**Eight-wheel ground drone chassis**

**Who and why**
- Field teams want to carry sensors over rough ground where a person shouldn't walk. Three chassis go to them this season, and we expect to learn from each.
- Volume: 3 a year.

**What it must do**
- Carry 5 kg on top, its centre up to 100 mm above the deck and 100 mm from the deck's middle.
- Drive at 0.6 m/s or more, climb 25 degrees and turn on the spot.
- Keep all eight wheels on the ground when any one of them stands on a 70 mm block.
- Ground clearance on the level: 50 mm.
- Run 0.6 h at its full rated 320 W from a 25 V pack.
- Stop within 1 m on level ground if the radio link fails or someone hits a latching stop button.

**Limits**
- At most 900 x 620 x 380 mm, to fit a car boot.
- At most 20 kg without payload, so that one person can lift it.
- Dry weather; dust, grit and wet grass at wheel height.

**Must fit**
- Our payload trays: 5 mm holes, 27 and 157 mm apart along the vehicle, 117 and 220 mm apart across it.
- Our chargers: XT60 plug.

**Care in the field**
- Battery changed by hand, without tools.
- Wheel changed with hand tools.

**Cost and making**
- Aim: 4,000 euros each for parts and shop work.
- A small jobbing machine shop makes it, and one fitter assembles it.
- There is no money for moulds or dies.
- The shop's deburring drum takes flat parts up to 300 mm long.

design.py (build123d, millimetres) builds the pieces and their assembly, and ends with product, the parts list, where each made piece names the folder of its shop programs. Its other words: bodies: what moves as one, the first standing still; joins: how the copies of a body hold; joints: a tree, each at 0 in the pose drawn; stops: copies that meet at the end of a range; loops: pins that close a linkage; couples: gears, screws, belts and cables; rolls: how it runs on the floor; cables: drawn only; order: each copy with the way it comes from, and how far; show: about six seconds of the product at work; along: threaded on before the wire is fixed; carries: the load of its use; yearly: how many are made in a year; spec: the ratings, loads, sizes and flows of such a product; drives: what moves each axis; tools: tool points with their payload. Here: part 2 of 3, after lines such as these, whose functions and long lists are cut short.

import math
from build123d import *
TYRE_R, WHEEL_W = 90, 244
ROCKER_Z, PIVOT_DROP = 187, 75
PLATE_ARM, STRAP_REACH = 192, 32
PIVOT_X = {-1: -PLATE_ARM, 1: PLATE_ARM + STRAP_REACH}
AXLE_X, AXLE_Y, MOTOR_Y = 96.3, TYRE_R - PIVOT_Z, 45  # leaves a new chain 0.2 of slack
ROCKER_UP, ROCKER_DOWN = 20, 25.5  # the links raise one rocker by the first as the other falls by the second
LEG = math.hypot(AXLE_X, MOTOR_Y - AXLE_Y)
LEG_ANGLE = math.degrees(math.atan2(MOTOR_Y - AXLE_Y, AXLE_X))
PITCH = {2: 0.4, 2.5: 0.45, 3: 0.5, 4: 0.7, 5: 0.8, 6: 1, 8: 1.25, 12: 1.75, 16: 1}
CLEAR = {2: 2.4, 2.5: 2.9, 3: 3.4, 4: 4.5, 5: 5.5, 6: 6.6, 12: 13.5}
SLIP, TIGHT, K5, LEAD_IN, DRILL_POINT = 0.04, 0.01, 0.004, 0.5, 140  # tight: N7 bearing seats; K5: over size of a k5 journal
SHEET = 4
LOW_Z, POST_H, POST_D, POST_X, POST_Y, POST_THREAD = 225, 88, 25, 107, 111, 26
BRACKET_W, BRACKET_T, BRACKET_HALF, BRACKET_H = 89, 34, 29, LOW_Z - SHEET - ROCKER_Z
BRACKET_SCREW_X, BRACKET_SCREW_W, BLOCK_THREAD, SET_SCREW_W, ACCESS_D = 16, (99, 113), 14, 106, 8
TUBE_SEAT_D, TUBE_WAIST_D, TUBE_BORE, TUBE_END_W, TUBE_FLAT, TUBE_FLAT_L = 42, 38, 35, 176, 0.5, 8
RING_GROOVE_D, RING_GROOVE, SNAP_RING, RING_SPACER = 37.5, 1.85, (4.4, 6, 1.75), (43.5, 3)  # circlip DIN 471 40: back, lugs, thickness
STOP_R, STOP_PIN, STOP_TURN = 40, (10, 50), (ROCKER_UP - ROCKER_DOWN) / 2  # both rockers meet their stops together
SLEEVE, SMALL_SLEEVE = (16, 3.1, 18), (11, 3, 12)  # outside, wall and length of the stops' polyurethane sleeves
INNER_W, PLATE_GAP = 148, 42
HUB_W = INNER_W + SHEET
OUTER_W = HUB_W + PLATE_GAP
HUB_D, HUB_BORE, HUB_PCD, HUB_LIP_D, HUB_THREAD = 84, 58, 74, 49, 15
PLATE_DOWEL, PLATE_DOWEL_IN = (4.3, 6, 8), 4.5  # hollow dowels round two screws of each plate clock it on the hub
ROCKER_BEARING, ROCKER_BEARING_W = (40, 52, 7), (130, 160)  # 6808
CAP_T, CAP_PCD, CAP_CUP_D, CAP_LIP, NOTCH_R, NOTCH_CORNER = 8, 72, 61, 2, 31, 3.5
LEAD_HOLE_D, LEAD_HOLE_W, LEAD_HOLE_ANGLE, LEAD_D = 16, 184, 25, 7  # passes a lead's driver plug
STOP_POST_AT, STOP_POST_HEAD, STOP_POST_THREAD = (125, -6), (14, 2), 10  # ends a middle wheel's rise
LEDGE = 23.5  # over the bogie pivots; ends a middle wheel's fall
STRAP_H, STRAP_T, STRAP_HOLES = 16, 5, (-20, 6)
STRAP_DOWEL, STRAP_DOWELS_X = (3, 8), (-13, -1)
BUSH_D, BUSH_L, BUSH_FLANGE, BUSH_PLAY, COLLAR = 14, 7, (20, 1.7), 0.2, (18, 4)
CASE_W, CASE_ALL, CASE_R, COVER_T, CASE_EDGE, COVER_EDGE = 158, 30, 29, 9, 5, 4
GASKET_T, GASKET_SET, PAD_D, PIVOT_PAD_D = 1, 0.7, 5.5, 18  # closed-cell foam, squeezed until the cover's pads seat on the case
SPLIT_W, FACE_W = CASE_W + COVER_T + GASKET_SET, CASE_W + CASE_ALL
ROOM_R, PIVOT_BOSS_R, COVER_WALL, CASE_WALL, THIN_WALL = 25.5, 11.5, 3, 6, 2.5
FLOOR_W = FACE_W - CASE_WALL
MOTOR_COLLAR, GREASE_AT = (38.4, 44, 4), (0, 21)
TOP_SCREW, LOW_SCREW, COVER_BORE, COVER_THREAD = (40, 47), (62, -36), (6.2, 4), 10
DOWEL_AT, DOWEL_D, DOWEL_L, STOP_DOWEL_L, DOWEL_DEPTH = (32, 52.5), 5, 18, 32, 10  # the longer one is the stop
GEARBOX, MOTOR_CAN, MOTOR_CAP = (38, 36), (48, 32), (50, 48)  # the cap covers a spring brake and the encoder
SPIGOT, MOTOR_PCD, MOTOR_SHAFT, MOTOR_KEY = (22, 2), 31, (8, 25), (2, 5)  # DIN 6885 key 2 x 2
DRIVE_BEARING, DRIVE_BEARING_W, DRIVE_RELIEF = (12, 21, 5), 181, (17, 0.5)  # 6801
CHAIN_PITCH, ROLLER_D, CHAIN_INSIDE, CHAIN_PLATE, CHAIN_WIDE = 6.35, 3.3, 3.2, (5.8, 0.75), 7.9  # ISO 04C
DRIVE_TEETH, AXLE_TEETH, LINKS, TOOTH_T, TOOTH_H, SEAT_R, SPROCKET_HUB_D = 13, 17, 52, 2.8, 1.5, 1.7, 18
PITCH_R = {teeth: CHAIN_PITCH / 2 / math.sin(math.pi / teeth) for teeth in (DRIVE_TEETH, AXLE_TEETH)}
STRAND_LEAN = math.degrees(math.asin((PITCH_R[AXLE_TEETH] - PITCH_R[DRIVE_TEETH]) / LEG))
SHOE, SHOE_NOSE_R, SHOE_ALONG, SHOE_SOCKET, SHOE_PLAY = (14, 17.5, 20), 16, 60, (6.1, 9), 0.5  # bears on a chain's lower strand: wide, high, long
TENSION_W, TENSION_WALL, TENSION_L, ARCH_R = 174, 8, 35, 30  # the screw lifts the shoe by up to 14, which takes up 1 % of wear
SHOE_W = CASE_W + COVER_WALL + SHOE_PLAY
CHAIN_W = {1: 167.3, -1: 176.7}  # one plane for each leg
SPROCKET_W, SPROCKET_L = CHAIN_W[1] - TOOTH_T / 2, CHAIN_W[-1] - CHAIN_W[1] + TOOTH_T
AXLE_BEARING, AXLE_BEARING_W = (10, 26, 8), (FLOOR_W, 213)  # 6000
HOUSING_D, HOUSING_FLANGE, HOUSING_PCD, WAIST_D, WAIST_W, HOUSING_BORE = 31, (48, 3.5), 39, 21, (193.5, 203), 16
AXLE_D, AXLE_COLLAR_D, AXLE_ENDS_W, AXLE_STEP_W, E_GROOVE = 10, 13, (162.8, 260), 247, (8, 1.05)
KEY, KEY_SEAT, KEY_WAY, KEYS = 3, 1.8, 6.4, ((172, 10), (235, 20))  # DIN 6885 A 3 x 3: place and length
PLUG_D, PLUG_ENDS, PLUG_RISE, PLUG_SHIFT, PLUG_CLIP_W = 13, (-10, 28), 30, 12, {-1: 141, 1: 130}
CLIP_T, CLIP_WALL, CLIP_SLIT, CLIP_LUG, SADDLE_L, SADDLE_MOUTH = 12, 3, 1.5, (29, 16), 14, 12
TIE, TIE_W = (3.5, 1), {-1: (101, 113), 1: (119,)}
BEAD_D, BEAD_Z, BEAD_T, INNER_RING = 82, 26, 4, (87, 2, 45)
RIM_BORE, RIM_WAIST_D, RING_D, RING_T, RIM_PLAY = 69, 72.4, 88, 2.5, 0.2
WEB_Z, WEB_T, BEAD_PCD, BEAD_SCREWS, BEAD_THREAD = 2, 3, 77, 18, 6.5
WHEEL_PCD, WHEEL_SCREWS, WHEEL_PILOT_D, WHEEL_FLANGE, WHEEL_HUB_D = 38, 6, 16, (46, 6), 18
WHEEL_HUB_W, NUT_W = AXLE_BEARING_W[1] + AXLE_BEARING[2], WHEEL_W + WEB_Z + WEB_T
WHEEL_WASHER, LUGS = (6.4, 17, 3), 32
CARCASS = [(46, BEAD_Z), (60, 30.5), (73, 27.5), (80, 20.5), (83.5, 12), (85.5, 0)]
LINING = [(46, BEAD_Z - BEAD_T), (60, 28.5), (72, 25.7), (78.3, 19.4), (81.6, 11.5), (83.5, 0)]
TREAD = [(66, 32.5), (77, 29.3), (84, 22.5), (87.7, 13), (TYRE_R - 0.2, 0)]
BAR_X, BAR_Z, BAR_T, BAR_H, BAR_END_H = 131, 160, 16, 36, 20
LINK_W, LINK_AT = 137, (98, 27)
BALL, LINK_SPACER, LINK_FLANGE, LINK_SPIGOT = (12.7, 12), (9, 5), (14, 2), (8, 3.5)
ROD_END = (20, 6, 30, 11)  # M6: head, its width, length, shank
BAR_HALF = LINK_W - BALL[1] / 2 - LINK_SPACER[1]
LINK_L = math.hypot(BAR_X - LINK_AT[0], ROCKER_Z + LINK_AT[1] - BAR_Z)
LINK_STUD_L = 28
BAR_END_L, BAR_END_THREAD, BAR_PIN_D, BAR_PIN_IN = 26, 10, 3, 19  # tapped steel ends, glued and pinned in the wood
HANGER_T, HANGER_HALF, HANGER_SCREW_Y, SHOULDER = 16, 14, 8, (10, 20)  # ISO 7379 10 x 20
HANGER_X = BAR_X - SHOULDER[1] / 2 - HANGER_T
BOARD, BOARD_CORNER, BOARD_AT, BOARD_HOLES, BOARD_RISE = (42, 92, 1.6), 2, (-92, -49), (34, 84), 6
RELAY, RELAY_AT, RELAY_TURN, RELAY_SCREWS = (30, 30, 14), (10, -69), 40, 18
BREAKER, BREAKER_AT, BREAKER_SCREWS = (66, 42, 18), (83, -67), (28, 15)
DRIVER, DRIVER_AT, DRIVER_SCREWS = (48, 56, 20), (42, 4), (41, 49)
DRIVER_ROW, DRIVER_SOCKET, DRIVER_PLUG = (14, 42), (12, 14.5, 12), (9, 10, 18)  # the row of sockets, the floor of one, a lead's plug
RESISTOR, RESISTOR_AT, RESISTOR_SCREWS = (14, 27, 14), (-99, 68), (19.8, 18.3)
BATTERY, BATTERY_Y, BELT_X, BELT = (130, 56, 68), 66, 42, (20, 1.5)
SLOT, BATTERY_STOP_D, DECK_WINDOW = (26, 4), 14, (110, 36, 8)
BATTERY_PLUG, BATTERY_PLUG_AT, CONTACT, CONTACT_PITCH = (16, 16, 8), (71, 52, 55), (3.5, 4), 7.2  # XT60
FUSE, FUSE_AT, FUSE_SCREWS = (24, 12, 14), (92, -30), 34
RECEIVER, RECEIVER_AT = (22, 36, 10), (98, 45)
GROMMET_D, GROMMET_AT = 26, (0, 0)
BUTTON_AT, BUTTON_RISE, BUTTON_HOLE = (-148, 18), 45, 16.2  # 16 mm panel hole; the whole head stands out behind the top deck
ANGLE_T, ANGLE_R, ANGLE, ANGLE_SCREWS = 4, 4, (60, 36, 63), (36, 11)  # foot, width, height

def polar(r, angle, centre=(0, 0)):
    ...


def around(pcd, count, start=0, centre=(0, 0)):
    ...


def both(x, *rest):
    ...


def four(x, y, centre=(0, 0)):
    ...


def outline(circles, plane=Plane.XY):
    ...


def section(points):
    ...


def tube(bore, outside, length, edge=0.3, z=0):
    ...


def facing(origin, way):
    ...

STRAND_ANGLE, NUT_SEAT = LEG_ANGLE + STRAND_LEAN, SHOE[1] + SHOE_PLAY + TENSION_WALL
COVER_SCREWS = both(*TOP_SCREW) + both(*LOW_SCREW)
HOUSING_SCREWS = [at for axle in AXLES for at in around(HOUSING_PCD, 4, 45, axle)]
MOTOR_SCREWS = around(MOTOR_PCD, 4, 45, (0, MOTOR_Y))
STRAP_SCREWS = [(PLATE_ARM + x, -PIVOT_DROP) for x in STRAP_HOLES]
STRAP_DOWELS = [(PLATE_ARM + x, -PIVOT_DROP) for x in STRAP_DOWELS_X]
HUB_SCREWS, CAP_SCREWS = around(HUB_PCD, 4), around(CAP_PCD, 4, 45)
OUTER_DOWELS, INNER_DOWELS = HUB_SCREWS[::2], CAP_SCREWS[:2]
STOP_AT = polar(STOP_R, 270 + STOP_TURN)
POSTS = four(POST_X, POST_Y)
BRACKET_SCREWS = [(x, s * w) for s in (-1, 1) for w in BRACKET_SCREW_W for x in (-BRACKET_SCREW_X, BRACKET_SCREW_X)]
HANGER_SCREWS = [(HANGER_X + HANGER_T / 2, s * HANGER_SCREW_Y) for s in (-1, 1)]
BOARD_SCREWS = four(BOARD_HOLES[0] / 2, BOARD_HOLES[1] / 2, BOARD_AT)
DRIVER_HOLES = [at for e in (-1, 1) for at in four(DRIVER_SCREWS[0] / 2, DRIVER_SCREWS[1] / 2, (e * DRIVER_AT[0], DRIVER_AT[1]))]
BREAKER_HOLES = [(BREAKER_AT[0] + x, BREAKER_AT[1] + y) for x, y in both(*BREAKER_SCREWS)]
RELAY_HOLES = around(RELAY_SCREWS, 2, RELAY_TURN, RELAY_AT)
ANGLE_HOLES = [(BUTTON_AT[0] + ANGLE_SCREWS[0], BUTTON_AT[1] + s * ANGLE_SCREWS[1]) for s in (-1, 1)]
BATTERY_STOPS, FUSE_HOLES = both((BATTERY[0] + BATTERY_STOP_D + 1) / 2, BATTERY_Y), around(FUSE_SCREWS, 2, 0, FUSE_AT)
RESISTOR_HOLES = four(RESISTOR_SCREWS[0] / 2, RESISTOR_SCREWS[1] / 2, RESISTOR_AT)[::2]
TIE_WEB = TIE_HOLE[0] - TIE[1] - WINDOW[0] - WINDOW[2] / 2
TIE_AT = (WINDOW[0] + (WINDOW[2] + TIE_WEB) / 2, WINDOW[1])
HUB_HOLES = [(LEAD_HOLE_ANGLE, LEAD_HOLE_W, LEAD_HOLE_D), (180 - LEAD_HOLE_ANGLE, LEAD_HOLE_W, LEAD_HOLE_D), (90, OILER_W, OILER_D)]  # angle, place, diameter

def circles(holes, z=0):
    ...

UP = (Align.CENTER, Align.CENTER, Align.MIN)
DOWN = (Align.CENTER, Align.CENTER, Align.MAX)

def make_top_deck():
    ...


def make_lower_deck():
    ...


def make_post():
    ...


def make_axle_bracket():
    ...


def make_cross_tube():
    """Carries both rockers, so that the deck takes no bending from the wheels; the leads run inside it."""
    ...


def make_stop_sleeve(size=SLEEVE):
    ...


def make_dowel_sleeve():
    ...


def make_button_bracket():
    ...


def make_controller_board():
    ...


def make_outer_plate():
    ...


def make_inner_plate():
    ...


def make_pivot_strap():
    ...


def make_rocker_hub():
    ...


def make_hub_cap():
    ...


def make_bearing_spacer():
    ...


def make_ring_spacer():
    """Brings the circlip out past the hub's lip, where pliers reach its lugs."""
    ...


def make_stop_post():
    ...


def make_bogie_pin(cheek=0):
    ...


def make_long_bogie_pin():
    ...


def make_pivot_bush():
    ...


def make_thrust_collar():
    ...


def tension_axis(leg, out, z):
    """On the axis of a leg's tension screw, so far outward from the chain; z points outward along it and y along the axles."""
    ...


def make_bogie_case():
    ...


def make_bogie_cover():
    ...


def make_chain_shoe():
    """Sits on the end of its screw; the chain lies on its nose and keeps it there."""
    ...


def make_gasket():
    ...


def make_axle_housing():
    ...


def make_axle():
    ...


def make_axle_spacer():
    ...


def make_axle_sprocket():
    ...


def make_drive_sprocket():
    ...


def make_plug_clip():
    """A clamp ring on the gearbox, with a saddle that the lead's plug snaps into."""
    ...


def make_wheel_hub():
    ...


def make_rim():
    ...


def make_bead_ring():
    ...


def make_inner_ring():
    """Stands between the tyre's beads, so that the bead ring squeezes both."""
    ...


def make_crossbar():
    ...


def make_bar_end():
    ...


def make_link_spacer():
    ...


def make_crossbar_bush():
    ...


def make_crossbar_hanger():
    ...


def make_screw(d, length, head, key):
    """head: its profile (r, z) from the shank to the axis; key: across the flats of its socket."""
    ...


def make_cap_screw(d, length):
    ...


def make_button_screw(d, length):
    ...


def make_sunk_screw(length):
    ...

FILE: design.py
def make_hexagon(flats, high, bore=0, shank=(0, 0), dome=0):
    with BuildPart() as hexagon:
        with BuildSketch():
            RegularPolygon(flats / 2, 6, major_radius=False)
        extrude(amount=high)
        revolve(section([(0, 0), (flats / 2, 0), (0.6 * flats, 0.06 * flats), (0.6 * flats, high - 0.06 * flats), (flats / 2, high), (0, high)]), Axis.Z, mode=Mode.INTERSECT)
        if dome:
            revolve(section([(0, high), (0.47 * flats, high), (0.4 * flats, high + dome), (0, high + dome)]), Axis.Z)
        if bore:
            Hole(bore / 2)
        else:
            revolve(section([(0, -shank[1]), (shank[0] / 2, -shank[1], 0.6), (shank[0] / 2, 0), (0, 0)]), Axis.Z)
    return hexagon.part


def make_ring(bore, outside, high):
    with BuildPart() as ring:
        Cylinder(outside / 2, high, align=UP)
        Hole(bore / 2)
    return ring.part


def make_bearing_ring(size, inner):
    bore, outside, wide = size
    between = bore + 0.32 * (outside - bore)
    with BuildPart() as ring:
        revolve(section([(bore / 2, 0, 0.3), (between / 2, 0), (between / 2, wide), (bore / 2, wide, 0.3)] if inner else
                        [(between / 2 + 0.1, 0), (outside / 2, 0, 0.3), (outside / 2, wide, 0.3), (between / 2 + 0.1, wide)]), Axis.Z)
    return ring.part


def make_pin(d, length):
    with BuildPart() as pin:
        revolve(section([(0, 0), (d / 2, 0, d / 10), (d / 2, length, d / 10), (0, length)]), Axis.Z)
    return pin.part


def make_clip(groove, outside, thick, mouth):
    with BuildPart() as clip:
        with BuildSketch():
            Circle(outside / 2)
            Circle(groove / 2, mode=Mode.SUBTRACT)
            Rectangle(outside, mouth, align=(Align.MIN, Align.CENTER), mode=Mode.SUBTRACT)
        extrude(amount=thick)
    return clip.part


def make_circlip():
    r, (back, lug, thick) = RING_GROOVE_D / 2, SNAP_RING
    with BuildPart() as circlip:
        with BuildSketch():
            with Locations((-back / 4, 0)):
                Circle(r + 3 * back / 4)
            with PolarLocations(r + lug / 2, 2, -14, 56):
                Circle(lug / 2)
                Circle(1.25, mode=Mode.SUBTRACT)
            Circle(r, mode=Mode.SUBTRACT)
            Rectangle(2 * r, 5, align=(Align.MIN, Align.CENTER), mode=Mode.SUBTRACT)
        extrude(amount=thick)
    return circlip.part


def make_hollow_dowel():
    with BuildPart() as dowel:
        revolve(section(tube(*PLATE_DOWEL)), Axis.Z)
    return dowel.part


def make_key(length):
    with BuildPart() as key:
        with BuildSketch(Plane.YZ.offset(AXLE_D / 2 - KEY_SEAT)):
            SlotOverall(length, KEY, rotation=90)
        extrude(amount=KEY)
    return key.part


def flank(points):
    """Arcs through a tyre profile that is given from one side to the crown."""
    whole = points + [(r, -z) for r, z in reversed(points[:-1])]
    return [whole[k:k + 3] for k in range(0, len(whole) - 2, 2)]


def tyre_section(points, r):
    with BuildSketch(Plane.XZ) as sketch:
        with BuildLine():
            for arc in flank(points):
                ThreePointArc(*arc)
            Polyline(points[0], (r, points[0][1]), (r, -points[0][1]), (points[0][0], -points[0][1]))
        make_face()
    return sketch.sketch


def make_lug(corners, turn=0):
    """One block of the tread; its corners are given round the tyre and across it."""
    with BuildPart() as lug:
        with BuildSketch(Plane.YZ.offset(70)):
            Polygon(*corners, align=None)
        extrude(amount=20, dir=(1, 0, 0))
        extrude(tyre_section(TREAD, 60), 10, both=True, mode=Mode.INTERSECT)
        if max(abs(z) for _, z in corners) > 30:
            with Locations((75.5, 0, math.copysign(31.2, corners[0][1]))):
                Box(6, 3.5, 6, mode=Mode.SUBTRACT)
    return lug.part.rotate(Axis.Z, turn)


def make_tyre():
    step = 360 / LUGS
    shoulder, middle = [(-5.5, 17.5), (1, 14.5), (5.5, 16), (5, 36), (-5, 36)], [(-6.5, 7), (3, 5), (6.5, 7), (6, 11.5), (-1, 14), (-6, 11.5)]
    lugs = [make_lug([(-6, -2), (4, -3.5), (6, 2), (-4, 3.5)])]
    for s in (1, -1):
        lugs += [make_lug([(s * y, s * z) for y, z in shoulder], s * step / 4), make_lug([(s * y, s * z) for y, z in middle], -s * step / 4)]
    with BuildPart() as tyre:
        revolve(tyre_section(CARCASS, BEAD_D / 2), Axis.Z)
        with PolarLocations(0, LUGS):
            add(lugs)
        with BuildSketch():  # ribs on the side walls
            with PolarLocations(64, 2 * LUGS, step / 4):
                Rectangle(8, 3, rotation=20)
        extrude(amount=31.4, both=True)
        revolve(tyre_section(LINING, BEAD_D / 2 - 1), Axis.Z, mode=Mode.SUBTRACT)
    return tyre.part


def make_foam():
    with BuildPart() as foam:
        revolve(tyre_section(LINING, INNER_RING[0] / 2 + 0.2), Axis.Z)
    return foam.part


def make_chain():
    """Round the drive sprocket at the origin and the axle sprocket along +x."""
    def roller(k):
        u = min(k, LINKS - k)
        if u < leaves:
            x, y = polar(small, 180 - u * 360 / DRIVE_TEETH)
        elif u > meets:
            x, y = polar(large, (LINKS / 2 - u) * 360 / AXLE_TEETH, (LEG, 0))
        else:
            share = (u - leaves) / (meets - leaves)
            x, y = polar(small + share * (large - small), 90 + STRAND_LEAN, (share * LEG, 0))
        return x, y if u == k else -y

    small, large = PITCH_R[DRIVE_TEETH], PITCH_R[AXLE_TEETH]
    leaves, meets = (90 - STRAND_LEAN) / 360 * DRIVE_TEETH, LINKS / 2 - (90 + STRAND_LEAN) / 360 * AXLE_TEETH
    rollers, (high, thick) = [roller(k) for k in range(LINKS)], CHAIN_PLATE
    with BuildPart() as chain:
        extrude(circles([(*at, ROLLER_D) for at in rollers]), CHAIN_WIDE / 2, both=True)
        for layer in (0, 1):
            with BuildSketch(*[Plane.XY.offset(s * (CHAIN_INSIDE / 2 + (layer + 0.5) * thick)) for s in (-1, 1)]):
                for a, b in zip(rollers[layer::2], (rollers + rollers)[layer + 1::2]):
                    with Locations(((a[0] + b[0]) / 2, (a[1] + b[1]) / 2)):
                        SlotCenterToCenter(math.dist(a, b), high - 0.8 * layer, rotation=math.degrees(math.atan2(b[1] - a[1], b[0] - a[0])))
            extrude(amount=thick / 2, both=True)
    return chain.part


def make_gearbox():
    with BuildPart() as gearbox:
        revolve(section([(0, -GEARBOX[1]), (GEARBOX[0] / 2, -GEARBOX[1]), (GEARBOX[0] / 2, 0, 0.5), ((SPIGOT[0] - SLIP) / 2, 0), ((SPIGOT[0] - SLIP) / 2, SPIGOT[1], 0.3),
                         (MOTOR_SHAFT[0] / 2 + 0.02, SPIGOT[1]), (MOTOR_SHAFT[0] / 2 + 0.02, -14), (0, -14)]), Axis.Z)
        with PolarLocations(MOTOR_PCD / 2, 4, 45):
            Cylinder(3 / 2, 8, align=DOWN, mode=Mode.SUBTRACT)
    return gearbox.part


def make_motor_can():
    r, length = MOTOR_CAN[0] / 2, MOTOR_CAN[1]
    with BuildPart() as can:
        revolve(section([(0, -length), (r, -length), (r, 7 - length), (r - 0.5, 7.5 - length), (r, 8 - length), (r, 0, 1), (0, 0)]), Axis.Z)
    return can.part


def make_encoder_cap():
    with BuildPart() as cap:
        Cylinder(MOTOR_CAP[0] / 2, MOTOR_CAP[1], align=DOWN)
        fillet(cap.edges().sort_by(Axis.Z)[0], 2)
        with Locations((0, 0, -MOTOR_CAP[1])):
            Cylinder(3, 0.6, align=UP, mode=Mode.SUBTRACT)
    return cap.part


def make_output_shaft():
    r = (MOTOR_SHAFT[0] - SLIP / 2) / 2
    with BuildPart() as shaft:
        revolve(section([(0, -13.9), (r, -13.9), (r, MOTOR_SHAFT[1], LEAD_IN), (0, MOTOR_SHAFT[1])]), Axis.Z)
        with BuildSketch(Plane.YZ):
            with Locations((0, 14)):
                SlotOverall(16, MOTOR_KEY[0] - SLIP / 2, rotation=90)
        extrude(amount=MOTOR_KEY[1] - 0.2)
    return shaft.part


def make_plug():
    r, (a, b), neck = PLUG_D / 2, PLUG_ENDS, SADDLE_L / 2 + 0.25
    with BuildPart() as plug:
        revolve(section([(0, a), (r + 1, a, 1), (r + 1, -neck), (r, -neck), (r, neck), (r + 1, neck), (r + 1, 16), (r + 1.5, 17), (r + 1.5, b, 2), (0, b)]), Axis.Z)
    return plug.part


def make_cable_tie():
    with BuildPart() as tie:
        with BuildSketch():
            Circle(MOTOR_CAN[0] / 2 + TIE[1])
            with Locations((0, -MOTOR_CAN[0] / 2 - 2)):
                Rectangle(5, 4)
            Circle(MOTOR_CAN[0] / 2, mode=Mode.SUBTRACT)
        extrude(amount=TIE[0] / 2, both=True)
    return tie.part


def make_lead_tie():
    """Drawn tight round a lead and the inner plate's web; its head lies in the window."""
    half, play = TIE_WEB / 2, 0.1
    held = [(-half, -SHEET, play), (half, -SHEET, play), (half, 0, play), (0, LEAD_D / 2, LEAD_D / 2 + play), (-half, 0, play)]
    with BuildPart() as tie:
        extrude(outline([(x, y, r + TIE[1]) for x, y, r in held]), TIE[0] / 2, both=True)
        with Locations((-half - 2, -SHEET / 2)):
            Box(4, 5, TIE[0])
        extrude(outline(held), TIE[0] / 2, both=True, mode=Mode.SUBTRACT)
    return tie.part


def make_lead_sleeve():
    """Slit along one side, so that it goes onto a lead that has its plugs."""
    r, bore, length = LEAD_HOLE_D / 2, LEAD_D / 2, (HUB_D - HUB_BORE) / 2 + 1
    with BuildPart() as sleeve:
        revolve(section([(bore, -length, 1), (r, -length, 0.5), (r, 0), (r + 1.5, 0), (r + 1.5, 1.5, 0.5), (bore, 1.5, 1)]), Axis.Z, 358)
    return sleeve.part


def make_rod_end():
    """The eye at the origin, the shank along +x."""
    head, wide, length, shank = ROD_END
    with BuildPart() as end:
        Cylinder(head / 2, wide)
        with Locations(facing((length, 0, 0), (1, 0, 0))):
            Cylinder(shank / 2, 14, align=DOWN)
            with Locations((0, 0, -14)):
                Cone(wide / 2 - 0.2, shank / 2, 8, align=DOWN)
            Cylinder(6 / 2, 13, align=DOWN, mode=Mode.SUBTRACT)
        Sphere(BALL[0] / 2 + 0.03, mode=Mode.SUBTRACT)
    return end.part


def make_rod_end_ball():
    with BuildPart() as ball:
        Sphere(BALL[0] / 2)
        Cylinder(4.1, BALL[1] + 2)
        Box(20, 20, BALL[1], mode=Mode.INTERSECT)
        Hole(6.05 / 2)
    return ball.part


def make_grommet():
    r = GROMMET_D / 2
    with BuildPart() as grommet:
        revolve(section([(r - 2.5, -1.5, 1), (r + 1.5, -1.5, 0.7), (r + 1.5, 0), (r, 0), (r, SHEET), (r + 1.5, SHEET), (r + 1.5, SHEET + 1.5, 0.7), (r - 2.5, SHEET + 1.5, 1)]), Axis.Z, 359)
    return grommet.part


def make_relay():
    with BuildPart() as relay:
        Box(*RELAY, align=UP)
        fillet(relay.edges().filter_by(Axis.Z), 2)
        with Locations((0, -RELAY[1] / 2)):
            Box(RELAY[0] - 2, 8, 5, align=UP)
        with Locations((-2, 2, RELAY[2])):
            Cylinder(5, 1.5, align=UP)
        with Locations(*both(RELAY_SCREWS / 2, 0)):
            Cylinder(3 / 2, 6, align=UP, mode=Mode.SUBTRACT)
    return relay.part


def make_breaker():
    long, deep, high = BREAKER
    with BuildPart() as breaker:
        Box(long, deep, high, align=UP)
        with Locations((-2, -deep / 2)):
            Box(32, 24, high, align=UP)
        with Locations(*both(*BREAKER_SCREWS)):
            Hole(CLEAR[3] / 2)
        with Locations(*[facing((x, -deep / 2, high / 2), (0, -1, 0)) for x in (6 - long / 2, long / 2 - 6)]):
            Cylinder(2.5, 5, align=DOWN, mode=Mode.SUBTRACT)
    return breaker.part


def make_breaker_toggle():
    with BuildPart() as toggle:
        with Locations((3, -BREAKER[1] / 2 - 12, BREAKER[2] / 2)):
            Box(9, 6, 13, align=(Align.CENTER, Align.MAX, Align.CENTER))
        fillet(toggle.edges().filter_by(Axis.Z).group_by(Axis.Y)[0], 2.5)
    return toggle.part


def make_driver_plug(play=0):
    """Keyed by a cut corner, with a latch on one side."""
    (x, y), high = (size / 2 + play for size in DRIVER_PLUG[:2]), DRIVER_PLUG[2]
    with BuildPart() as plug:
        with BuildSketch():
            Polygon((-x, -y), (x, -y), (x, y), (2 - x, y), (-x, y - 2), align=None)
        extrude(amount=high)
        with BuildSketch(Plane.XZ):
            Polygon((x, 2 - play), (x + 0.6, 4), (x + 0.6, 5 + play), (x, 5 + play), align=None)
        extrude(amount=1.5 + play, both=True)
    return plug.part


def make_driver():
    """A heat-sink tray with its fins and one row of sockets, along the side at +x."""
    (long, wide, high), (x, y, floor) = DRIVER, DRIVER_SOCKET
    socket = make_driver_plug(0.1)
    with BuildPart() as driver:
        Box(long, wide, 4, align=UP)
        with Locations((-8, 0)), GridLocations(4, 1, 6, 1):
            Box(1.6, 38, 14, align=UP)
        with Locations((x, 0)):
            Box(*DRIVER_ROW, high, align=UP)
        with Locations((x, y, floor), (x, -y, floor)):
            add(socket, mode=Mode.SUBTRACT)
        with GridLocations(*DRIVER_SCREWS, 2, 2):
            Hole(CLEAR[3] / 2)
    return driver.part


def make_brake_resistor():
    wide, long, high = RESISTOR
    feet = four(RESISTOR_SCREWS[0] / 2, RESISTOR_SCREWS[1] / 2)[::2]
    with BuildPart() as resistor:
        Box(*RESISTOR, align=UP)
        fillet(resistor.edges().filter_by(Axis.Y).group_by(Axis.Z)[-1], 4)
        with Locations(facing((0, 0, high / 2), (0, 1, 0))):
            Cylinder(1.5, long + 12)
        with Locations(*feet):
            Box(8, 8, 2, align=UP)
            Hole(CLEAR[3] / 2)
    return resistor.part


def make_block(size, edge):
    with BuildPart() as block:
        Box(*size, align=UP)
        fillet(block.edges().filter_by(Axis.X), edge)
    return block.part


def make_battery():
    long, wide, high = BATTERY_PLUG
    with BuildPart() as battery:
        add(make_block(BATTERY, 4))
        with Locations(Pos(0, -BATTERY_Y) * facing(BATTERY_PLUG_AT, (1, 0, 0))):
            Box(high + 3, wide + 3, long)
            Box(high + 0.2, wide + 0.2, long, align=UP, mode=Mode.SUBTRACT)
            with GridLocations(1, CONTACT_PITCH, 1, 2):
                Cylinder(CONTACT[0] / 2 - 0.05, CONTACT[1], align=DOWN, mode=Mode.SUBTRACT)
    return battery.part


def make_battery_plug():
    long, wide, high = BATTERY_PLUG
    with BuildPart() as plug:
        with BuildSketch():
            RectangleRounded(high, wide, 1)
            with GridLocations(1, CONTACT_PITCH, 1, 2):
                Circle(CONTACT[0] / 2, mode=Mode.SUBTRACT)
        extrude(amount=long)
    return plug.part


def make_fuse_holder():
    with BuildPart() as holder:
        Box(*FUSE, align=UP)
        Box(FUSE_SCREWS + 8, FUSE[1], 4, align=UP)
        with Locations(*both(FUSE_SCREWS / 2, 0)):
            Hole(CLEAR[3] / 2)
    return holder.part


def make_battery_belt():
    wide, high = BATTERY[1], BATTERY[2] + SHEET
    with BuildPart() as belt:
        with BuildSketch(Plane.YZ):
            with Locations((0, high / 2 - SHEET)):
                RectangleRounded(wide + 2 * BELT[1], high + 2 * BELT[1], BELT[1])
                Rectangle(wide, high, mode=Mode.SUBTRACT)
        extrude(amount=BELT[0] / 2, both=True)
    return belt.part


def make_stop_button():
    with BuildPart() as button:
        revolve(section([(0, -30), (7, -30), (7, -14), (8, -14), (8, 0), (11, 0), (11, 5), (6, 5), (6, 11), (15, 11), (15, 17, 2), (0, 20)]), Axis.Z)
    return button.part


# ---- Places. In each frame z points outward along the axis and y up.
SIDES, ENDS = {-1: "right", 1: "left"}, {-1: "rear", 1: "front"}
BOGIES = [(s, e) for s in SIDES for e in ENDS]
WHEELS = [(s, e, leg) for s, e in BOGIES for leg in (1, -1)]
LEG_TURN = {1: -LEG_ANGLE, -1: 180 + LEG_ANGLE}
INWARD, OVER = Rot(0, 180, 0), Rot(180, 0, 0)


def rocker(s, x=0, y=0, w=0):
    return Plane((x, s * w, ROCKER_Z + y), x_dir=(-s, 0, 0), z_dir=(0, s, 0)).location


def plate(s, w, x=0, y=0, thick=SHEET):
    """The same flat piece serves both sides, with its +x to the front."""
    return rocker(s, x, y, w) if s < 0 else rocker(s, x, y, w + thick) * INWARD


def bogie(s, e, x=0, y=0, w=0):
    return rocker(s, PIVOT_X[e], -PIVOT_DROP) * Pos(x, y, w)


def motor(s, e, w):
    return bogie(s, e, 0, MOTOR_Y, w)


def wheel(s, e, leg, w):
    return bogie(s, e, leg * AXLE_X, AXLE_Y, w) * Rot(0, 0, LEG_TURN[leg])


def clip(s, e):
    """On the right side the plug lies across the top of the gearbox; on the left it hangs beside it, toward the rocker."""
    return motor(s, e, PLUG_CLIP_W[s]) * (INWARD if e * s > 0 else Pos()) * (OVER * Rot(0, 0, 90) if s > 0 else Pos())


def on_deck(x, y, z=0, turn=0):
    return Location((x, y, LOW_Z + z), (0, 0, turn))


def link_ends(s):
    return Vector(BAR_X, s * LINK_W, BAR_Z), Vector(LINK_AT[0], s * LINK_W, ROCKER_Z + LINK_AT[1])


def link(s, end=0):
    a, b = link_ends(s)[::-1] if end else link_ends(s)
    return Plane(a, x_dir=b - a, z_dir=(0, s, 0)).location


def bar(y=0, x=0):
    return Plane((BAR_X + x, y, BAR_Z), x_dir=(0, 1, 0), z_dir=(1, 0, 0)).location


def bar_end(s):
    return Plane((BAR_X, s * (LINK_W - BALL[1] / 2), BAR_Z), x_dir=(1, 0, 0), z_dir=(0, -s, 0)).location


def tension(s, e, leg, out):
    return bogie(s, e) * tension_axis(leg, out, TENSION_W)


def driver_at(e):
    return on_deck(e * DRIVER_AT[0], DRIVER_AT[1], turn=90 - 90 * e)


def pin_ends(e):
    """Where a bogie pin's ends lie: on the plates at the rear, on the straps at the front."""
    return (HUB_W, OUTER_W) if e < 0 else (INNER_W, OUTER_W + SHEET)


def collars(e):
    return [pin_ends(e)[1] - (k + 1) * COLLAR[1] for k in range(1 if e < 0 else 2)]


def fork(e):
    """The outside of a bogie's fork, where the heads of its pin's screws bear."""
    (inner, outer), cheek = pin_ends(e), SHEET if e < 0 else STRAP_T
    return inner - cheek, outer + cheek


def dowel_at(s, e, stop):
    """The stop dowel stands on the side toward the rocker's middle."""
    return (e * s * DOWEL_AT[0] * (1 if stop else -1), DOWEL_AT[1])


if __name__ == "__main__":
    top_deck, lower_deck, post, bracket, stop_post = make_top_deck(), make_lower_deck(), make_post(), make_axle_bracket(), make_stop_post()
    outer_plate, inner_plate, strap, hub, cap = make_outer_plate(), make_inner_plate(), make_pivot_strap(), make_rocker_hub(), make_hub_cap()
    bearing_spacer, pin, long_pin, bush, collar = make_bearing_spacer(), make_bogie_pin(), make_long_bogie_pin(), make_pivot_bush(), make_thrust_collar()
    case, cover, gasket, housing, axle, axle_spacer = make_bogie_case(), make_bogie_cover(), make_gasket(), make_axle_housing(), make_axle(), make_axle_spacer()
    axle_sprocket, drive_sprocket, chain, sleeve, dowel_sleeve = make_axle_sprocket(), make_drive_sprocket(), make_chain(), make_stop_sleeve(), make_dowel_sleeve()
    crossbar_bush, sprocket_key, hub_key = make_crossbar_bush(), make_key(KEYS[0][1]), make_key(KEYS[1][1])
    wheel_hub, rim, bead_ring, inner_ring, tyre, foam = make_wheel_hub(), make_rim(), make_bead_ring(), make_inner_ring(), make_tyre(), make_foam()
    gearbox, can, encoder, shaft, plug_clip, plug, tie = make_gearbox(), make_motor_can(), make_encoder_cap(), make_output_shaft(), make_plug_clip(), make_plug(), make_cable_tie()
    lead_sleeve, rod_end, ball, driver, belt = make_lead_sleeve(), make_rod_end(), make_rod_end_ball(), make_driver(), make_battery_belt()
    ring_spacer, shoe, link_spacer, steel_end, driver_plug = make_ring_spacer(), make_chain_shoe(), make_link_spacer(), make_bar_end(), make_driver_plug()
    rocker_in, rocker_out, drive_in, drive_out, axle_in, axle_out = [make_bearing_ring(size, inner) for size in (ROCKER_BEARING, DRIVE_BEARING, AXLE_BEARING) for inner in (True, False)]
    m2x8, m25x8, m3x6, m3x8, m3x10, m3x12, m3x22, m4x16 = [make_cap_screw(*size) for size in ((2, 8), (2.5, 8), (3, 6), (3, 8), (3, 10), (3, 12), (3, 22), (4, 16))]
    b3x8, b4x12, b4x16, b4x25, b5x10, b5x16, b6x20, b6x30 = [make_button_screw(*size) for size in ((3, 8), (4, 12), (4, 16), (4, 25), (5, 10), (5, 16), (6, 20), (6, 30))]
    sunk, post_bolt, lock_nut, thin_nut = make_sunk_screw(8), make_hexagon(18, 7.5, shank=(12, 20)), make_hexagon(10, 5.2, 6, dome=1.8), make_hexagon(10, 3.2, 6)

    set_screw, tension_screw, grease_plug = [make_screw(d, length, [(d / 2, 0), (0, 0)], d / 2) for d, length in ((6, 12), (6, TENSION_L), (4, 5))]
    tapping_screw = make_screw(2.9, 16, [(1.45, 0), (2.8, 0), (2.8, 2.4, 0.8), (0, 2.4)], 2)
    shoulder_screw = make_screw(8, 33, [(4, -SHOULDER[1]), (4.98, -SHOULDER[1]), (4.98, 0), (8, 0), (8, 7, 0.7), (0, 7)], 5)
    washer6, washer5, link_washer, board_spacer = make_ring(*WHEEL_WASHER), make_ring(5.3, 10, 1), make_ring(6.4, 12, 1.6), make_ring(3.2, 6, BOARD_RISE)
    dowel, stop_dowel, stop_pin, stud = make_pin(DOWEL_D, DOWEL_L), make_pin(DOWEL_D, STOP_DOWEL_L), make_pin(*STOP_PIN), make_pin(6, LINK_STUD_L)
    plate_dowel, strap_dowel, bar_pin = make_hollow_dowel(), make_pin(*STRAP_DOWEL), make_ring(1.8, BAR_PIN_D, BAR_T)
    e_clip, snap_ring = make_clip(E_GROOVE[0], 16, 1, 6.8), make_circlip()
    battery_stop, contact = make_ring(3.2, BATTERY_STOP_D, BOARD_RISE), make_pin(CONTACT[0], CONTACT[1] + BATTERY_PLUG[0])
    button, socket = on_deck(*BUTTON_AT, BUTTON_RISE) * Rot(0, -90, 0), on_deck(0, 0) * facing(BATTERY_PLUG_AT, (1, 0, 0))
    assembly = Compound(children=[
        on_deck(0, 0, -SHEET) * lower_deck,  # Lower deck-1
        on_deck(0, 0, POST_H) * top_deck,  # Top deck-1
        *[on_deck(*at) * post for at in POSTS],  # Post
        *[on_deck(*at, -SHEET) * OVER * post_bolt for at in POSTS],  # Post bolt
        *[on_deck(*at, POST_H + SHEET, turn) * post_bolt for at, turn in zip(POSTS, (15, 0, 20, 0))],  # Post bolt
        *[plate(s, BRACKET_W, thick=BRACKET_T) * bracket for s in SIDES],  # Axle bracket
        *[on_deck(*at) * m4x16 for at in BRACKET_SCREWS + HANGER_SCREWS],  # Bracket screw
        rocker(1) * make_cross_tube(),  # Cross tube-1
        *[Pos(0, s * SET_SCREW_W, ROCKER_Z + TUBE_SEAT_D / 2 - TUBE_FLAT + 12) * set_screw for s in SIDES],  # Set screw
        *[rocker(s, *STOP_AT, INNER_W - 1 - STOP_PIN[1]) * stop_pin for s in SIDES],  # Stop pin
        *[rocker(s, *STOP_AT, INNER_W - 2 - SLEEVE[2]) * sleeve for s in SIDES],  # Stop sleeve
        *[rocker(s, w=ROCKER_BEARING_W[1] + ROCKER_BEARING[2]) * ring_spacer for s in SIDES],  # Ring spacer
        *[rocker(s, w=ROCKER_BEARING_W[1] + ROCKER_BEARING[2] + RING_SPACER[1] + 0.05) * snap_ring for s in SIDES],  # Snap ring
        *[rocker(s, w=w) * rocker_in for s in SIDES for w in ROCKER_BEARING_W],  # Rocker bearing inner
        *[rocker(s, w=w) * rocker_out for s in SIDES for w in ROCKER_BEARING_W],  # Rocker bearing outer
        *[rocker(s, w=ROCKER_BEARING_W[0] + ROCKER_BEARING[2]) * bearing_spacer for s in SIDES],  # Bearing spacer
        *[rocker(s, w=HUB_W) * hub for s in SIDES],  # Rocker hub
        *[rocker(s, w=INNER_W - CAP_T) * cap for s in SIDES],  # Hub cap
        *[rocker(s, *at, INNER_W - CAP_T) * INWARD * b4x25 for s in SIDES for at in CAP_SCREWS],  # Cap screw
        *[rocker(s, *at, w) * way * Pos(0, 0, -PLATE_DOWEL_IN) * plate_dowel for s in SIDES for w, way, two in ((HUB_W, INWARD, INNER_DOWELS), (OUTER_W, Pos(), OUTER_DOWELS)) for at in two],  # Plate dowel
        *[plate(s, INNER_W) * inner_plate for s in SIDES],  # Inner plate
        *[plate(s, OUTER_W) * outer_plate for s in SIDES],  # Outer plate
        *[rocker(s, *at, OUTER_W + SHEET) * b4x16 for s in SIDES for at in HUB_SCREWS],  # Hub screw
        *[rocker(s) * facing((*polar(HUB_D / 2, a), w), (*polar(1, a), 0)) * lead_sleeve for s in SIDES for a, w, _ in HUB_HOLES[:2]],  # Lead sleeve
        rocker(-1, *TIE_AT, HUB_W) * Rot(90, 0, 0) * make_lead_tie(),  # Lead tie-1
        *[plate(s, w, PLATE_ARM, -PIVOT_DROP, STRAP_T) * strap for s in SIDES for w in (INNER_W - STRAP_T, OUTER_W + SHEET)],  # Pivot strap
        *[rocker(s, *at, w) * way * strap_dowel for s in SIDES for w, way in ((INNER_W - STRAP_T, Pos()), (OUTER_W + SHEET + STRAP_T, INWARD)) for at in STRAP_DOWELS],  # Strap dowel
        *[rocker(s, *at, w) * way * washer5 for s in SIDES for w, way in ((HUB_W, Pos()), (OUTER_W, INWARD)) for at in STRAP_SCREWS],  # Strap washer
        *[rocker(s, *at, w) * way * Pos(0, 0, 1) * b5x10 for s in SIDES for w, way in ((HUB_W, Pos()), (OUTER_W, INWARD)) for at in STRAP_SCREWS],  # Strap screw
        *[bogie(s, -1, w=pin_ends(-1)[0]) * pin for s in SIDES],  # Bogie pin
        *[bogie(s, 1, w=pin_ends(1)[0]) * long_pin for s in SIDES],  # Long bogie pin
        *[bogie(s, e, w=w) * collar for s, e in BOGIES for w in collars(e)],  # Thrust collar
        *[bogie(s, e, w=w) * way * b5x16 for s, e in BOGIES for w, way in zip(fork(e), (INWARD, Pos()))],  # Pivot bolt
        *[rocker(s, e * STOP_POST_AT[0], STOP_POST_AT[1], OUTER_W) * stop_post for s, e in BOGIES],  # Stop post
        *[rocker(s, e * STOP_POST_AT[0], STOP_POST_AT[1], OUTER_W - SLEEVE[2]) * sleeve for s, e in BOGIES],  # Stop sleeve
        *[rocker(s, e * STOP_POST_AT[0], STOP_POST_AT[1], OUTER_W + SHEET) * b4x12 for s, e in BOGIES],  # Stop screw
        *[bogie(s, e, w=SPLIT_W) * case for s, e in BOGIES],  # Bogie case
        *[bogie(s, e, w=CASE_W) * cover for s, e in BOGIES],  # Bogie cover
        *[bogie(s, e, *GREASE_AT, FACE_W) * grease_plug for s, e in BOGIES],  # Grease plug
        *[bogie(s, e, w=SPLIT_W - (GASKET_T + GASKET_SET) / 2) * gasket for s, e in BOGIES],  # Gasket
        *[bogie(s, e, *dowel_at(s, e, False), CASE_W) * dowel for s, e in BOGIES],  # Dowel
        *[bogie(s, e, *dowel_at(s, e, True), CASE_W + DOWEL_L - STOP_DOWEL_L) * stop_dowel for s, e in BOGIES],  # Stop dowel
        *[bogie(s, e, *dowel_at(s, e, True), CASE_W - 1 - SMALL_SLEEVE[2]) * dowel_sleeve for s, e in BOGIES],  # Dowel sleeve
        *[bogie(s, e, *at, CASE_W + COVER_BORE[1]) * INWARD * m3x12 for s, e in BOGIES for at in COVER_SCREWS],  # Cover screw
        *[place * bush for s, e in BOGIES for place in (bogie(s, e, w=CASE_W) * INWARD, bogie(s, e, w=FACE_W))],  # Pivot bush
        *[motor(s, e, CASE_W) * gearbox for s, e in BOGIES],  # Gearbox
        *[motor(s, e, CASE_W - GEARBOX[1]) * can for s, e in BOGIES],  # Motor can
        *[motor(s, e, CASE_W - GEARBOX[1] - MOTOR_CAN[1]) * encoder for s, e in BOGIES],  # Encoder cap
        *[motor(s, e, CASE_W) * shaft for s, e in BOGIES],  # Output shaft
        *[bogie(s, e, *at, CASE_W + COVER_WALL - 0.04) * sunk for s, e in BOGIES for at in MOTOR_SCREWS],  # Motor screw
        *[clip(s, e) * plug_clip for s, e in BOGIES],  # Plug clip
        *[clip(s, e) * facing((CLIP_LUG[0] - 3.5, -CLIP_LUG[1] / 2, 0), (0, -1, 0)) * tapping_screw for s, e in BOGIES],  # Clip screw
        *[clip(s, e) * facing((PLUG_SHIFT, PLUG_RISE, 0), (1, 0, 0)) * plug for s, e in BOGIES],  # Motor plug
        *[motor(s, e, w) * tie for s, e in BOGIES for w in TIE_W[s]],  # Cable tie
        *[motor(s, e, SPROCKET_W) * drive_sprocket for s, e in BOGIES],  # Drive sprocket
        *[motor(s, e, DRIVE_BEARING_W) * drive_in for s, e in BOGIES],  # Drive bearing inner
        *[motor(s, e, DRIVE_BEARING_W) * drive_out for s, e in BOGIES],  # Drive bearing outer
        *[motor(s, e, CHAIN_W[leg]) * Rot(0, 0, LEG_TURN[leg]) * chain for s, e, leg in WHEELS],  # Chain
        *[tension(*n, 0) * Rot(-90, 0, 0) * Pos(0, 0, SHOE_W - TENSION_W) * shoe for n in WHEELS],  # Chain shoe
        *[tension(*n, SHOE[1] - SHOE_SOCKET[1] + TENSION_L) * tension_screw for n in WHEELS],  # Tension screw
        *[tension(*n, NUT_SEAT) * thin_nut for n in WHEELS],  # Tension nut
        *[bogie(s, e, leg * AXLE_X, AXLE_Y, FLOOR_W) * housing for s, e, leg in WHEELS],  # Axle housing
        *[bogie(s, e, *at, FACE_W + HOUSING_FLANGE[1] - 0.04) * sunk for s, e in BOGIES for at in HOUSING_SCREWS],  # Housing screw
        *[wheel(*n, w) * axle_in for n in WHEELS for w in AXLE_BEARING_W],  # Axle bearing inner
        *[wheel(*n, w) * axle_out for n in WHEELS for w in AXLE_BEARING_W],  # Axle bearing outer
        *[wheel(*n, FLOOR_W) * axle for n in WHEELS],  # Axle
        *[wheel(*n, FLOOR_W + AXLE_BEARING[2]) * axle_spacer for n in WHEELS],  # Axle spacer
        *[wheel(*n, KEYS[0][0]) * sprocket_key for n in WHEELS],  # Sprocket key
        *[wheel(*n, KEYS[1][0]) * hub_key for n in WHEELS],  # Hub key
        *[(wheel(*n, SPROCKET_W) if n[2] > 0 else wheel(*n, SPROCKET_W + SPROCKET_L) * OVER) * axle_sprocket for n in WHEELS],  # Axle sprocket
        *[wheel(*n, SPROCKET_W - 1.12) * e_clip for n in WHEELS],  # E-clip
        *[wheel(*n, WHEEL_HUB_W) * wheel_hub for n in WHEELS],  # Wheel hub
        *[wheel(*n, NUT_W) * washer6 for n in WHEELS],  # Wheel washer
        *[wheel(*n, NUT_W + WHEEL_WASHER[2]) * lock_nut for n in WHEELS],  # Wheel nut
        *[wheel(*n, WHEEL_W) * rim for n in WHEELS],  # Rim
        *[wheel(*n, NUT_W) * Pos(*at) * m25x8 for n in WHEELS for at in around(WHEEL_PCD, WHEEL_SCREWS)],  # Wheel screw
        *[wheel(*n, WHEEL_W) * tyre for n in WHEELS],  # Tyre
        *[wheel(*n, WHEEL_W) * foam for n in WHEELS],  # Foam insert
        *[wheel(*n, WHEEL_W) * inner_ring for n in WHEELS],  # Inner ring
        *[wheel(*n, WHEEL_W + BEAD_Z) * bead_ring for n in WHEELS],  # Bead ring
        *[wheel(*n, WHEEL_W + BEAD_Z + RING_T) * Pos(*at) * m2x8 for n in WHEELS for at in around(BEAD_PCD, BEAD_SCREWS)],  # Bead screw
        bar(x=HANGER_X - BAR_X) * make_crossbar_hanger(),  # Crossbar hanger-1
        bar(x=-BAR_T / 2) * make_crossbar(),  # Crossbar-1
        *[place * crossbar_bush for place in (bar(x=-BAR_T / 2) * INWARD, bar(x=BAR_T / 2))],  # Crossbar bush
        bar(x=SHOULDER[1] / 2) * shoulder_screw,  # Shoulder screw-1
        *[bar_end(s) * steel_end for s in SIDES],  # Bar end
        *[bar(s * (BAR_HALF - BAR_PIN_IN), -BAR_T / 2) * bar_pin for s in SIDES],  # Bar pin
        *[link(s, end) * rod_end for s in SIDES for end in (0, 1)],  # Rod end
        *[link(s, end) * ball for s in SIDES for end in (0, 1)],  # Rod end ball
        *[link(s) * facing(((LINK_L - LINK_STUD_L) / 2, 0, 0), (1, 0, 0)) * stud for s in SIDES],  # Link stud
        *[link(s) * facing((ROD_END[2], 0, 0), (1, 0, 0)) * thin_nut for s in SIDES],  # Link nut
        *[link(s, 1) * Pos(0, 0, BALL[1] / 2) * link_spacer for s in SIDES],  # Link spacer
        *[link(s) * Pos(0, 0, BALL[1] / 2) * b6x20 for s in SIDES],  # Crossbar screw
        *[link(s, 1) * OVER * Pos(0, 0, BALL[1] / 2) * b6x30 for s in SIDES],  # Link screw
        *[rocker(s, *LINK_AT, HUB_W) * link_washer for s in SIDES],  # Link washer
        *[rocker(s, *LINK_AT, HUB_W + 1.6) * lock_nut for s in SIDES],  # Link lock nut
        on_deck(*GROMMET_AT, -SHEET) * make_grommet(),  # Grommet-1
        on_deck(*BOARD_AT, BOARD_RISE) * make_controller_board(),  # Controller board-1
        *[on_deck(*at) * board_spacer for at in BOARD_SCREWS],  # Board spacer
        *[on_deck(*at, BOARD_RISE + BOARD[2]) * m3x12 for at in BOARD_SCREWS],  # Board screw
        on_deck(*RELAY_AT, turn=RELAY_TURN) * make_relay(),  # Relay-1
        *[on_deck(*at, -SHEET) * OVER * m3x8 for at in RELAY_HOLES],  # Relay screw
        on_deck(*BREAKER_AT) * make_breaker(),  # Breaker-1
        on_deck(*BREAKER_AT) * make_breaker_toggle(),  # Breaker toggle-1
        *[on_deck(*at, BREAKER[2]) * m3x22 for at in BREAKER_HOLES],  # Breaker screw
        *[driver_at(e) * driver for e in ENDS],  # Motor driver
        *[driver_at(e) * Pos(DRIVER_SOCKET[0], e * s * DRIVER_SOCKET[1], DRIVER_SOCKET[2]) * driver_plug for s, e in BOGIES],  # Driver plug
        *[on_deck(*at, 4) * m3x8 for at in DRIVER_HOLES],  # Driver screw
        on_deck(*RESISTOR_AT) * make_brake_resistor(),  # Brake resistor-1
        *[on_deck(*at, 2) * m3x6 for at in RESISTOR_HOLES],  # Resistor screw
        on_deck(*FUSE_AT) * make_fuse_holder(),  # Fuse holder-1
        *[on_deck(*at, 4) * m3x8 for at in FUSE_HOLES],  # Fuse screw
        on_deck(0, BATTERY_Y) * make_battery(),  # Battery-1
        socket * make_battery_plug(),  # Battery plug-1
        *[socket * Pos(0, s * CONTACT_PITCH / 2, -CONTACT[1]) * contact for s in SIDES],  # Plug contact
        *[on_deck(*at) * battery_stop for at in BATTERY_STOPS],  # Battery stop
        *[on_deck(*at, BOARD_RISE) * m3x10 for at in BATTERY_STOPS],  # Battery stop screw
        *[on_deck(e * BELT_X, BATTERY_Y) * belt for e in ENDS],  # Battery belt
        on_deck(*RECEIVER_AT) * make_block(RECEIVER, 1),  # Receiver-1
        on_deck(*BUTTON_AT) * make_button_bracket(),  # Button bracket-1
        *[on_deck(*at, ANGLE_T) * b3x8 for at in ANGLE_HOLES],  # Button screw
        button * make_stop_button(),  # Stop button-1
        button * Pos(0, 0, -ANGLE_T) * OVER * make_hexagon(19, 3, 16),  # Button nut-1
    ])


# ---- The product
def nth(piece, k, each=1, skip=0):
    """The copies of a piece that belong to the k-th side, bogie or wheel."""
    return [f"{piece}-{skip + k * each + i + 1}" for i in range(each)]


def one(piece, k, each=1, i=0, skip=0):
    return nth(piece, k, each, skip)[i]


def copies(k, *pieces):
    return [name for piece in pieces for name in (nth(piece, k) if isinstance(piece, str) else nth(piece[0], k, *piece[1:]))]


def made(folder, material, finish, *threads):
    return {"folder": folder, "material": material, "finish": finish, **({"threads": [t for some in threads for t in some]} if threads else {})}


def bought(name, finish="stainless steel", **more):
    return {"bought": name, "finish": finish, **more}


def thread(d, start, end, male=False):
    return {"male": male, "d": d, "pitch": PITCH[d], "from": list(start), "to": list(end)}


def bogie_name(s, e):
    return f"{SIDES[s]} {ENDS[e]}"


def wheel_name(s, e, leg):
    return f"{bogie_name(s, e)} {'middle' if leg == e * s else 'end'} wheel"


def collar_names(k):
    return nth("Thrust collar", 0, len(collars(BOGIES[k][1])), sum(len(collars(e)) for _, e in BOGIES[:k]))


def pin_name(k):
    return one("Bogie pin" if BOGIES[k][1] < 0 else "Long bogie pin", k // 2)


AL, BARE, BLACK = "aluminium 6061-T6", "aluminium", "black anodised"
GEARMOTOR, PLUG_NAME = "DC gear motor 24 V 50 W, planetary 47:1, 105 rpm, with Hall encoder and spring-applied holding brake 24 V 6 W, 0.12 N m at the motor's shaft", "battery plug XT60, 30 A continuous"
TYRE, ROD_END_NAME, BREAKER_NAME = "crawler tyre 180 x 64 with foam insert", "plastic rod end M6 female, with a wide-angle steel ball 12 long", "circuit breaker 20 A 48 V DC, main switch and fuse"
pieces = {
    "Lower deck": made("lower_deck", AL, BARE), "Top deck": made("top_deck", AL, BARE), "Post": made("post", AL, BARE),
    "Axle bracket": made("axle_bracket", AL, BLACK), "Cross tube": made("cross_tube", AL, BARE), "Stop post": made("stop_post", AL, BARE),
    "Stop sleeve": made("stop_sleeve", "TPU", "black rubber"), "Dowel sleeve": made("dowel_sleeve", "TPU", "black rubber"), "Bearing spacer": made("bearing_spacer", AL, BARE),
    "Rocker hub": made("rocker_hub", AL, BARE), "Hub cap": made("hub_cap", AL, BARE),
    "Inner plate": made("inner_plate", AL, BARE), "Outer plate": made("outer_plate", AL, BARE),
    "Pivot strap": made("pivot_strap", "structural steel S355", "blackened steel"),
    "Bogie pin": made("bogie_pin", "stainless steel 303", "stainless steel"), "Long bogie pin": made("long_bogie_pin", "stainless steel 303", "stainless steel"),
    "Thrust collar": made("thrust_collar", "stainless steel 303", "stainless steel"), "Pivot bush": made("pivot_bush", "acetal (POM)", "white plastic"),
    "Bogie case": made("bogie_case", AL, BARE), "Bogie cover": made("bogie_cover", AL, BARE), "Gasket": made("gasket", "foam", "black rubber"),
    "Chain shoe": made("chain_shoe", "acetal (POM)", "white plastic"), "Ring spacer": made("ring_spacer", AL, BARE),
    "Link spacer": made("link_spacer", "stainless steel 303", "stainless steel"), "Bar end": made("bar_end", "stainless steel 303", "stainless steel"),
    "Plug clip": made("plug_clip", "PETG", "black plastic"), "Axle housing": made("axle_housing", AL, BARE),
    "Drive sprocket": made("drive_sprocket", "steel C45", "steel"), "Axle sprocket": made("axle_sprocket", "steel C45", "steel"),
    "Axle": made("axle", "steel C45", "zinc steel"), "Axle spacer": made("axle_spacer", AL, BARE), "Wheel hub": made("wheel_hub", AL, BLACK),
    "Rim": made("rim", "acetal (POM)", "black plastic"), "Bead ring": made("bead_ring", AL, BLACK), "Inner ring": made("inner_ring", "acetal (POM)", "black plastic"),
    "Crossbar": made("crossbar", "beech", "beech"), "Crossbar bush": made("crossbar_bush", "phosphor bronze", "phosphor bronze"), "Crossbar hanger": made("crossbar_hanger", AL, BARE),
    "Button bracket": made("button_bracket", "aluminium 5052-H32", BARE), "Controller board": made("controller_board", "FR4", "black plastic"),
    **{name: bought(size) for name, size in {
        "Bracket screw": "ISO4762 M4x16", "Set screw": "ISO4026 M6x12", "Cap screw": "ISO7380 M4x25", "Hub screw": "ISO7380 M4x16", "Stop screw": "ISO7380 M4x12",
        "Motor screw": "ISO10642 M3x8", "Housing screw": "ISO10642 M3x8", "Wheel washer": "thick washer DIN 7349 M6", "Wheel screw": "ISO4762 M2.5x8",
        "Bead screw": "ISO4762 M2x8", "Link nut": "ISO4035 M6", "Link washer": "ISO7089 M6", "Board screw": "ISO4762 M3x12", "Relay screw": "ISO4762 M3x8",
        "Breaker screw": "ISO4762 M3x22", "Driver screw": "ISO4762 M3x8", "Fuse screw": "ISO4762 M3x8", "Battery stop screw": "ISO4762 M3x10",
        "Button screw": "ISO7380 M3x8", "Clip screw": "TAPPING 2.9x16", "Resistor screw": "ISO4762 M3x6",
        "Tension screw": f"ISO4026 M6x{TENSION_L}", "Tension nut": "ISO4035 M6", "Grease plug": "ISO4026 M4x5", "Strap dowel": "ISO2338 3x8"}.items()},
    **{name: bought(size, "zinc steel") for name, size in {  # the screws are of class 10.9
        "Strap screw": "ISO7380 M5x10", "Strap washer": "ISO7089 M5", "Pivot bolt": "ISO7380 M5x16",
        "Crossbar screw": "ISO7380 M6x20", "Link screw": "ISO7380 M6x30", "Link lock nut": "ISO7040 M6", "Wheel nut": "ISO7040 M6"}.items()},
    **{name: bought(f"hardened dowel pin ISO 8734 C1 {size}", material="stainless steel 420") for name, size in (("Stop pin", "10x50"), ("Dowel", "5x18"), ("Stop dowel", "5x32"))},
    **{name: bought(f"parallel key DIN 6885 A 3x3x{length}", "steel", material="steel C45") for name, (_, length) in zip(("Sprocket key", "Hub key"), KEYS)},
    "E-clip": bought("DIN6799 8", "blackened steel"),
    "Post bolt": bought("ISO4017 M12x20", "zinc steel"), "Cover screw": bought("ISO4762 M3x12", "blackened steel"),
    "Link stud": bought("threaded stud DIN 976 M6x28", threads=[thread(6, (0, 0, 0), (0, 0, LINK_STUD_L), True)]),
    "Snap ring": bought("circlip DIN 471 40 x 1.75", "blackened steel", material="spring steel", flexible=True),
    "Shoulder screw": bought("shoulder screw ISO 7379 10x20 M8", threads=[thread(8, (0, 0, -SHOULDER[1]), (0, 0, -33), True)]),
    "Plate dowel": bought("hollow dowel 6 x 4.3 x 8", "steel", material="steel C45"), "Bar pin": bought("spring pin ISO 8752 3x16", material="stainless spring steel 301"),
    **{name: bought(f"nylon spacer {d} x 3.2 x {BOARD_RISE}", "black plastic", material="PA6") for name, d in (("Board spacer", 6), ("Battery stop", BATTERY_STOP_D))},
    **{f"Rocker bearing {ring}": bought("sealed ball bearing 6808 40x52x7", "steel", grams=g) for ring, g in (("inner", 12), ("outer", 21))},
    **{f"Drive bearing {ring}": bought("sealed ball bearing 6801-2RS C3 12x21x5", "steel", grams=g) for ring, g in (("inner", 2), ("outer", 4))},
    **{f"Axle bearing {ring}": bought("sealed ball bearing 6000-2RS C3 10x26x8", "steel", grams=g) for ring, g in (("inner", 5), ("outer", 14))},
    "Chain": bought(f"roller chain 04C, {LINKS} links", "blackened steel", material="steel C45", grams=42),
    "Gearbox": bought(GEARMOTOR, "blackened steel", grams=230, threads=[thread(3, (*at, 0), (*at, -8)) for at in around(MOTOR_PCD, 4, 45)]),
    "Motor can": bought(GEARMOTOR, "steel", grams=300), "Encoder cap": bought(GEARMOTOR, "black plastic", grams=200), "Output shaft": bought(GEARMOTOR, "steel", grams=20),
    "Motor plug": bought("keyed in-line connector, 2 poles of 12 A and 6 of 1 A", "black plastic", material="PA6", grams=12),
    "Cable tie": bought("nylon cable tie 3.5 mm", "white plastic", material="PA6", flexible=True),
    "Lead tie": bought("nylon cable tie 3.5 mm", "black plastic", material="PA6", flexible=True),
    "Driver plug": bought("keyed latching plug, 2 poles of 12 A and 6 of 1 A", "black plastic", material="PA6", grams=3),
    "Lead sleeve": bought("slit rubber cable sleeve 16 x 7", "black rubber", material="rubber EPDM"),
    "Tyre": bought(TYRE, "black rubber", material="rubber NR", grams=230), "Foam insert": bought(TYRE, "dark grey plastic", material="foam", grams=20),
    "Rod end": bought(ROD_END_NAME, "white plastic", material="PA6-GF30", grams=4, threads=[thread(6, (ROD_END[2], 0, 0), (ROD_END[2] - 13, 0, 0))]),
    "Rod end ball": bought(ROD_END_NAME, material="stainless steel 303", grams=5),
    "Grommet": bought("slit rubber grommet 26 x 21", "black rubber", material="rubber EPDM"),
    "Relay": bought("changeover power relay 24 V coil, 40 A contacts, 240 A inrush", "black plastic", grams=35, threads=[thread(3, (*at, 0), (*at, 6)) for at in both(RELAY_SCREWS / 2, 0)]),
    "Breaker": bought(BREAKER_NAME, "light grey plastic", grams=85), "Breaker toggle": bought(BREAKER_NAME, "#1b2a44 plastic", grams=2),
    "Motor driver": bought("dual DC motor driver 24 V 2 x 12 A, regenerative, with encoder inputs, brake outputs that shut off below 10 V, peak and I2t current limits and stall cut-off", "black paint", grams=60),
    "Brake resistor": bought("aluminium-clad wirewound resistor 0.68 ohm 25 W", BARE, grams=14),
    "Battery": bought("Li-ion battery pack 7S3P 25 V 10.5 Ah 30 A with BMS protection and thermistor", "#2456a8 plastic", grams=1050),
    "Battery plug": bought(PLUG_NAME, "yellow plastic", material="PA6", grams=3), "Plug contact": bought(PLUG_NAME, "brass", material="brass", grams=1.5),
    "Fuse holder": bought("blade fuse holder with a 2 A 32 V fuse", "black plastic", grams=8),
    "Battery belt": bought("hook-and-loop strap 20 mm", "black plastic", material="fabric", grams=6, flexible=True),
    "Receiver": bought("radio receiver 2.4 GHz 5 V with built-in antenna", "black plastic", grams=10),
    "Stop button": bought("latching emergency stop button 16 mm, normally closed, 24 V 3 A", "red plastic", grams=20, threads=[thread(16, (0, 0, 0), (0, 0, -14), True)]),
    "Button nut": bought("panel nut M16x1", "zinc steel", threads=[thread(16, (0, 0, 0), (0, 0, 3))]),
}


def swing(point, gap):
    """How far a bogie turns until the top of its leg comes within gap of a point that is given from its pivot."""
    edge = MOTOR_Y * math.cos(math.radians(LEG_ANGLE)) + CASE_R
    return math.degrees(math.acos((edge + gap) / math.hypot(*point)) + math.atan2(point[1], point[0])) - 90 + LEG_ANGLE


def bar_angle(rise):
    """The crossbar's angle when the front of the right rocker has risen by so many degrees."""
    x, z = polar(math.hypot(*LINK_AT), math.degrees(math.atan2(LINK_AT[1], LINK_AT[0])) + rise, (-BAR_X, ROCKER_Z - BAR_Z))
    return math.degrees(math.asin((x * x + z * z + 2 * LINK_W ** 2 - LINK_L ** 2) / (2 * LINK_W * math.hypot(z, LINK_W))) - math.atan2(LINK_W, z))


BAR_SWING = bar_angle(ROCKER_UP)
MIDDLE_UP = {e: swing((abs(PIVOT_X[e]) - STOP_POST_AT[0], PIVOT_DROP + STOP_POST_AT[1]), SLEEVE[0] / 2) for e in ENDS}
MIDDLE_DOWN = math.degrees(math.atan2(DOWEL_AT[1], DOWEL_AT[0]) - math.asin((LEDGE + SMALL_SLEEVE[0] / 2) / math.hypot(*DOWEL_AT)))

bodies = {"frame": []}
joints, loops, stops, couples, drives, joins = [], [], [], [], [], []
joints.append({"name": "crossbar", "type": "hinge", "on": "frame", "moves": "crossbar", "at": [BAR_X, 0, BAR_Z], "axis": [-1, 0, 0],
               "range": [round(-BAR_SWING, 1), round(BAR_SWING, 1)], "holds_by": "load", "lifted": True})
bodies["crossbar"] = copies(0, "Crossbar", ("Crossbar bush", 2), ("Bar end", 2), ("Bar pin", 2), ("Crossbar screw", 2)) + [one("Rod end ball", k, 2) for k in (0, 1)]
joins += [[name, "Crossbar-1", "glue"] for name in nth("Crossbar bush", 0, 2)]
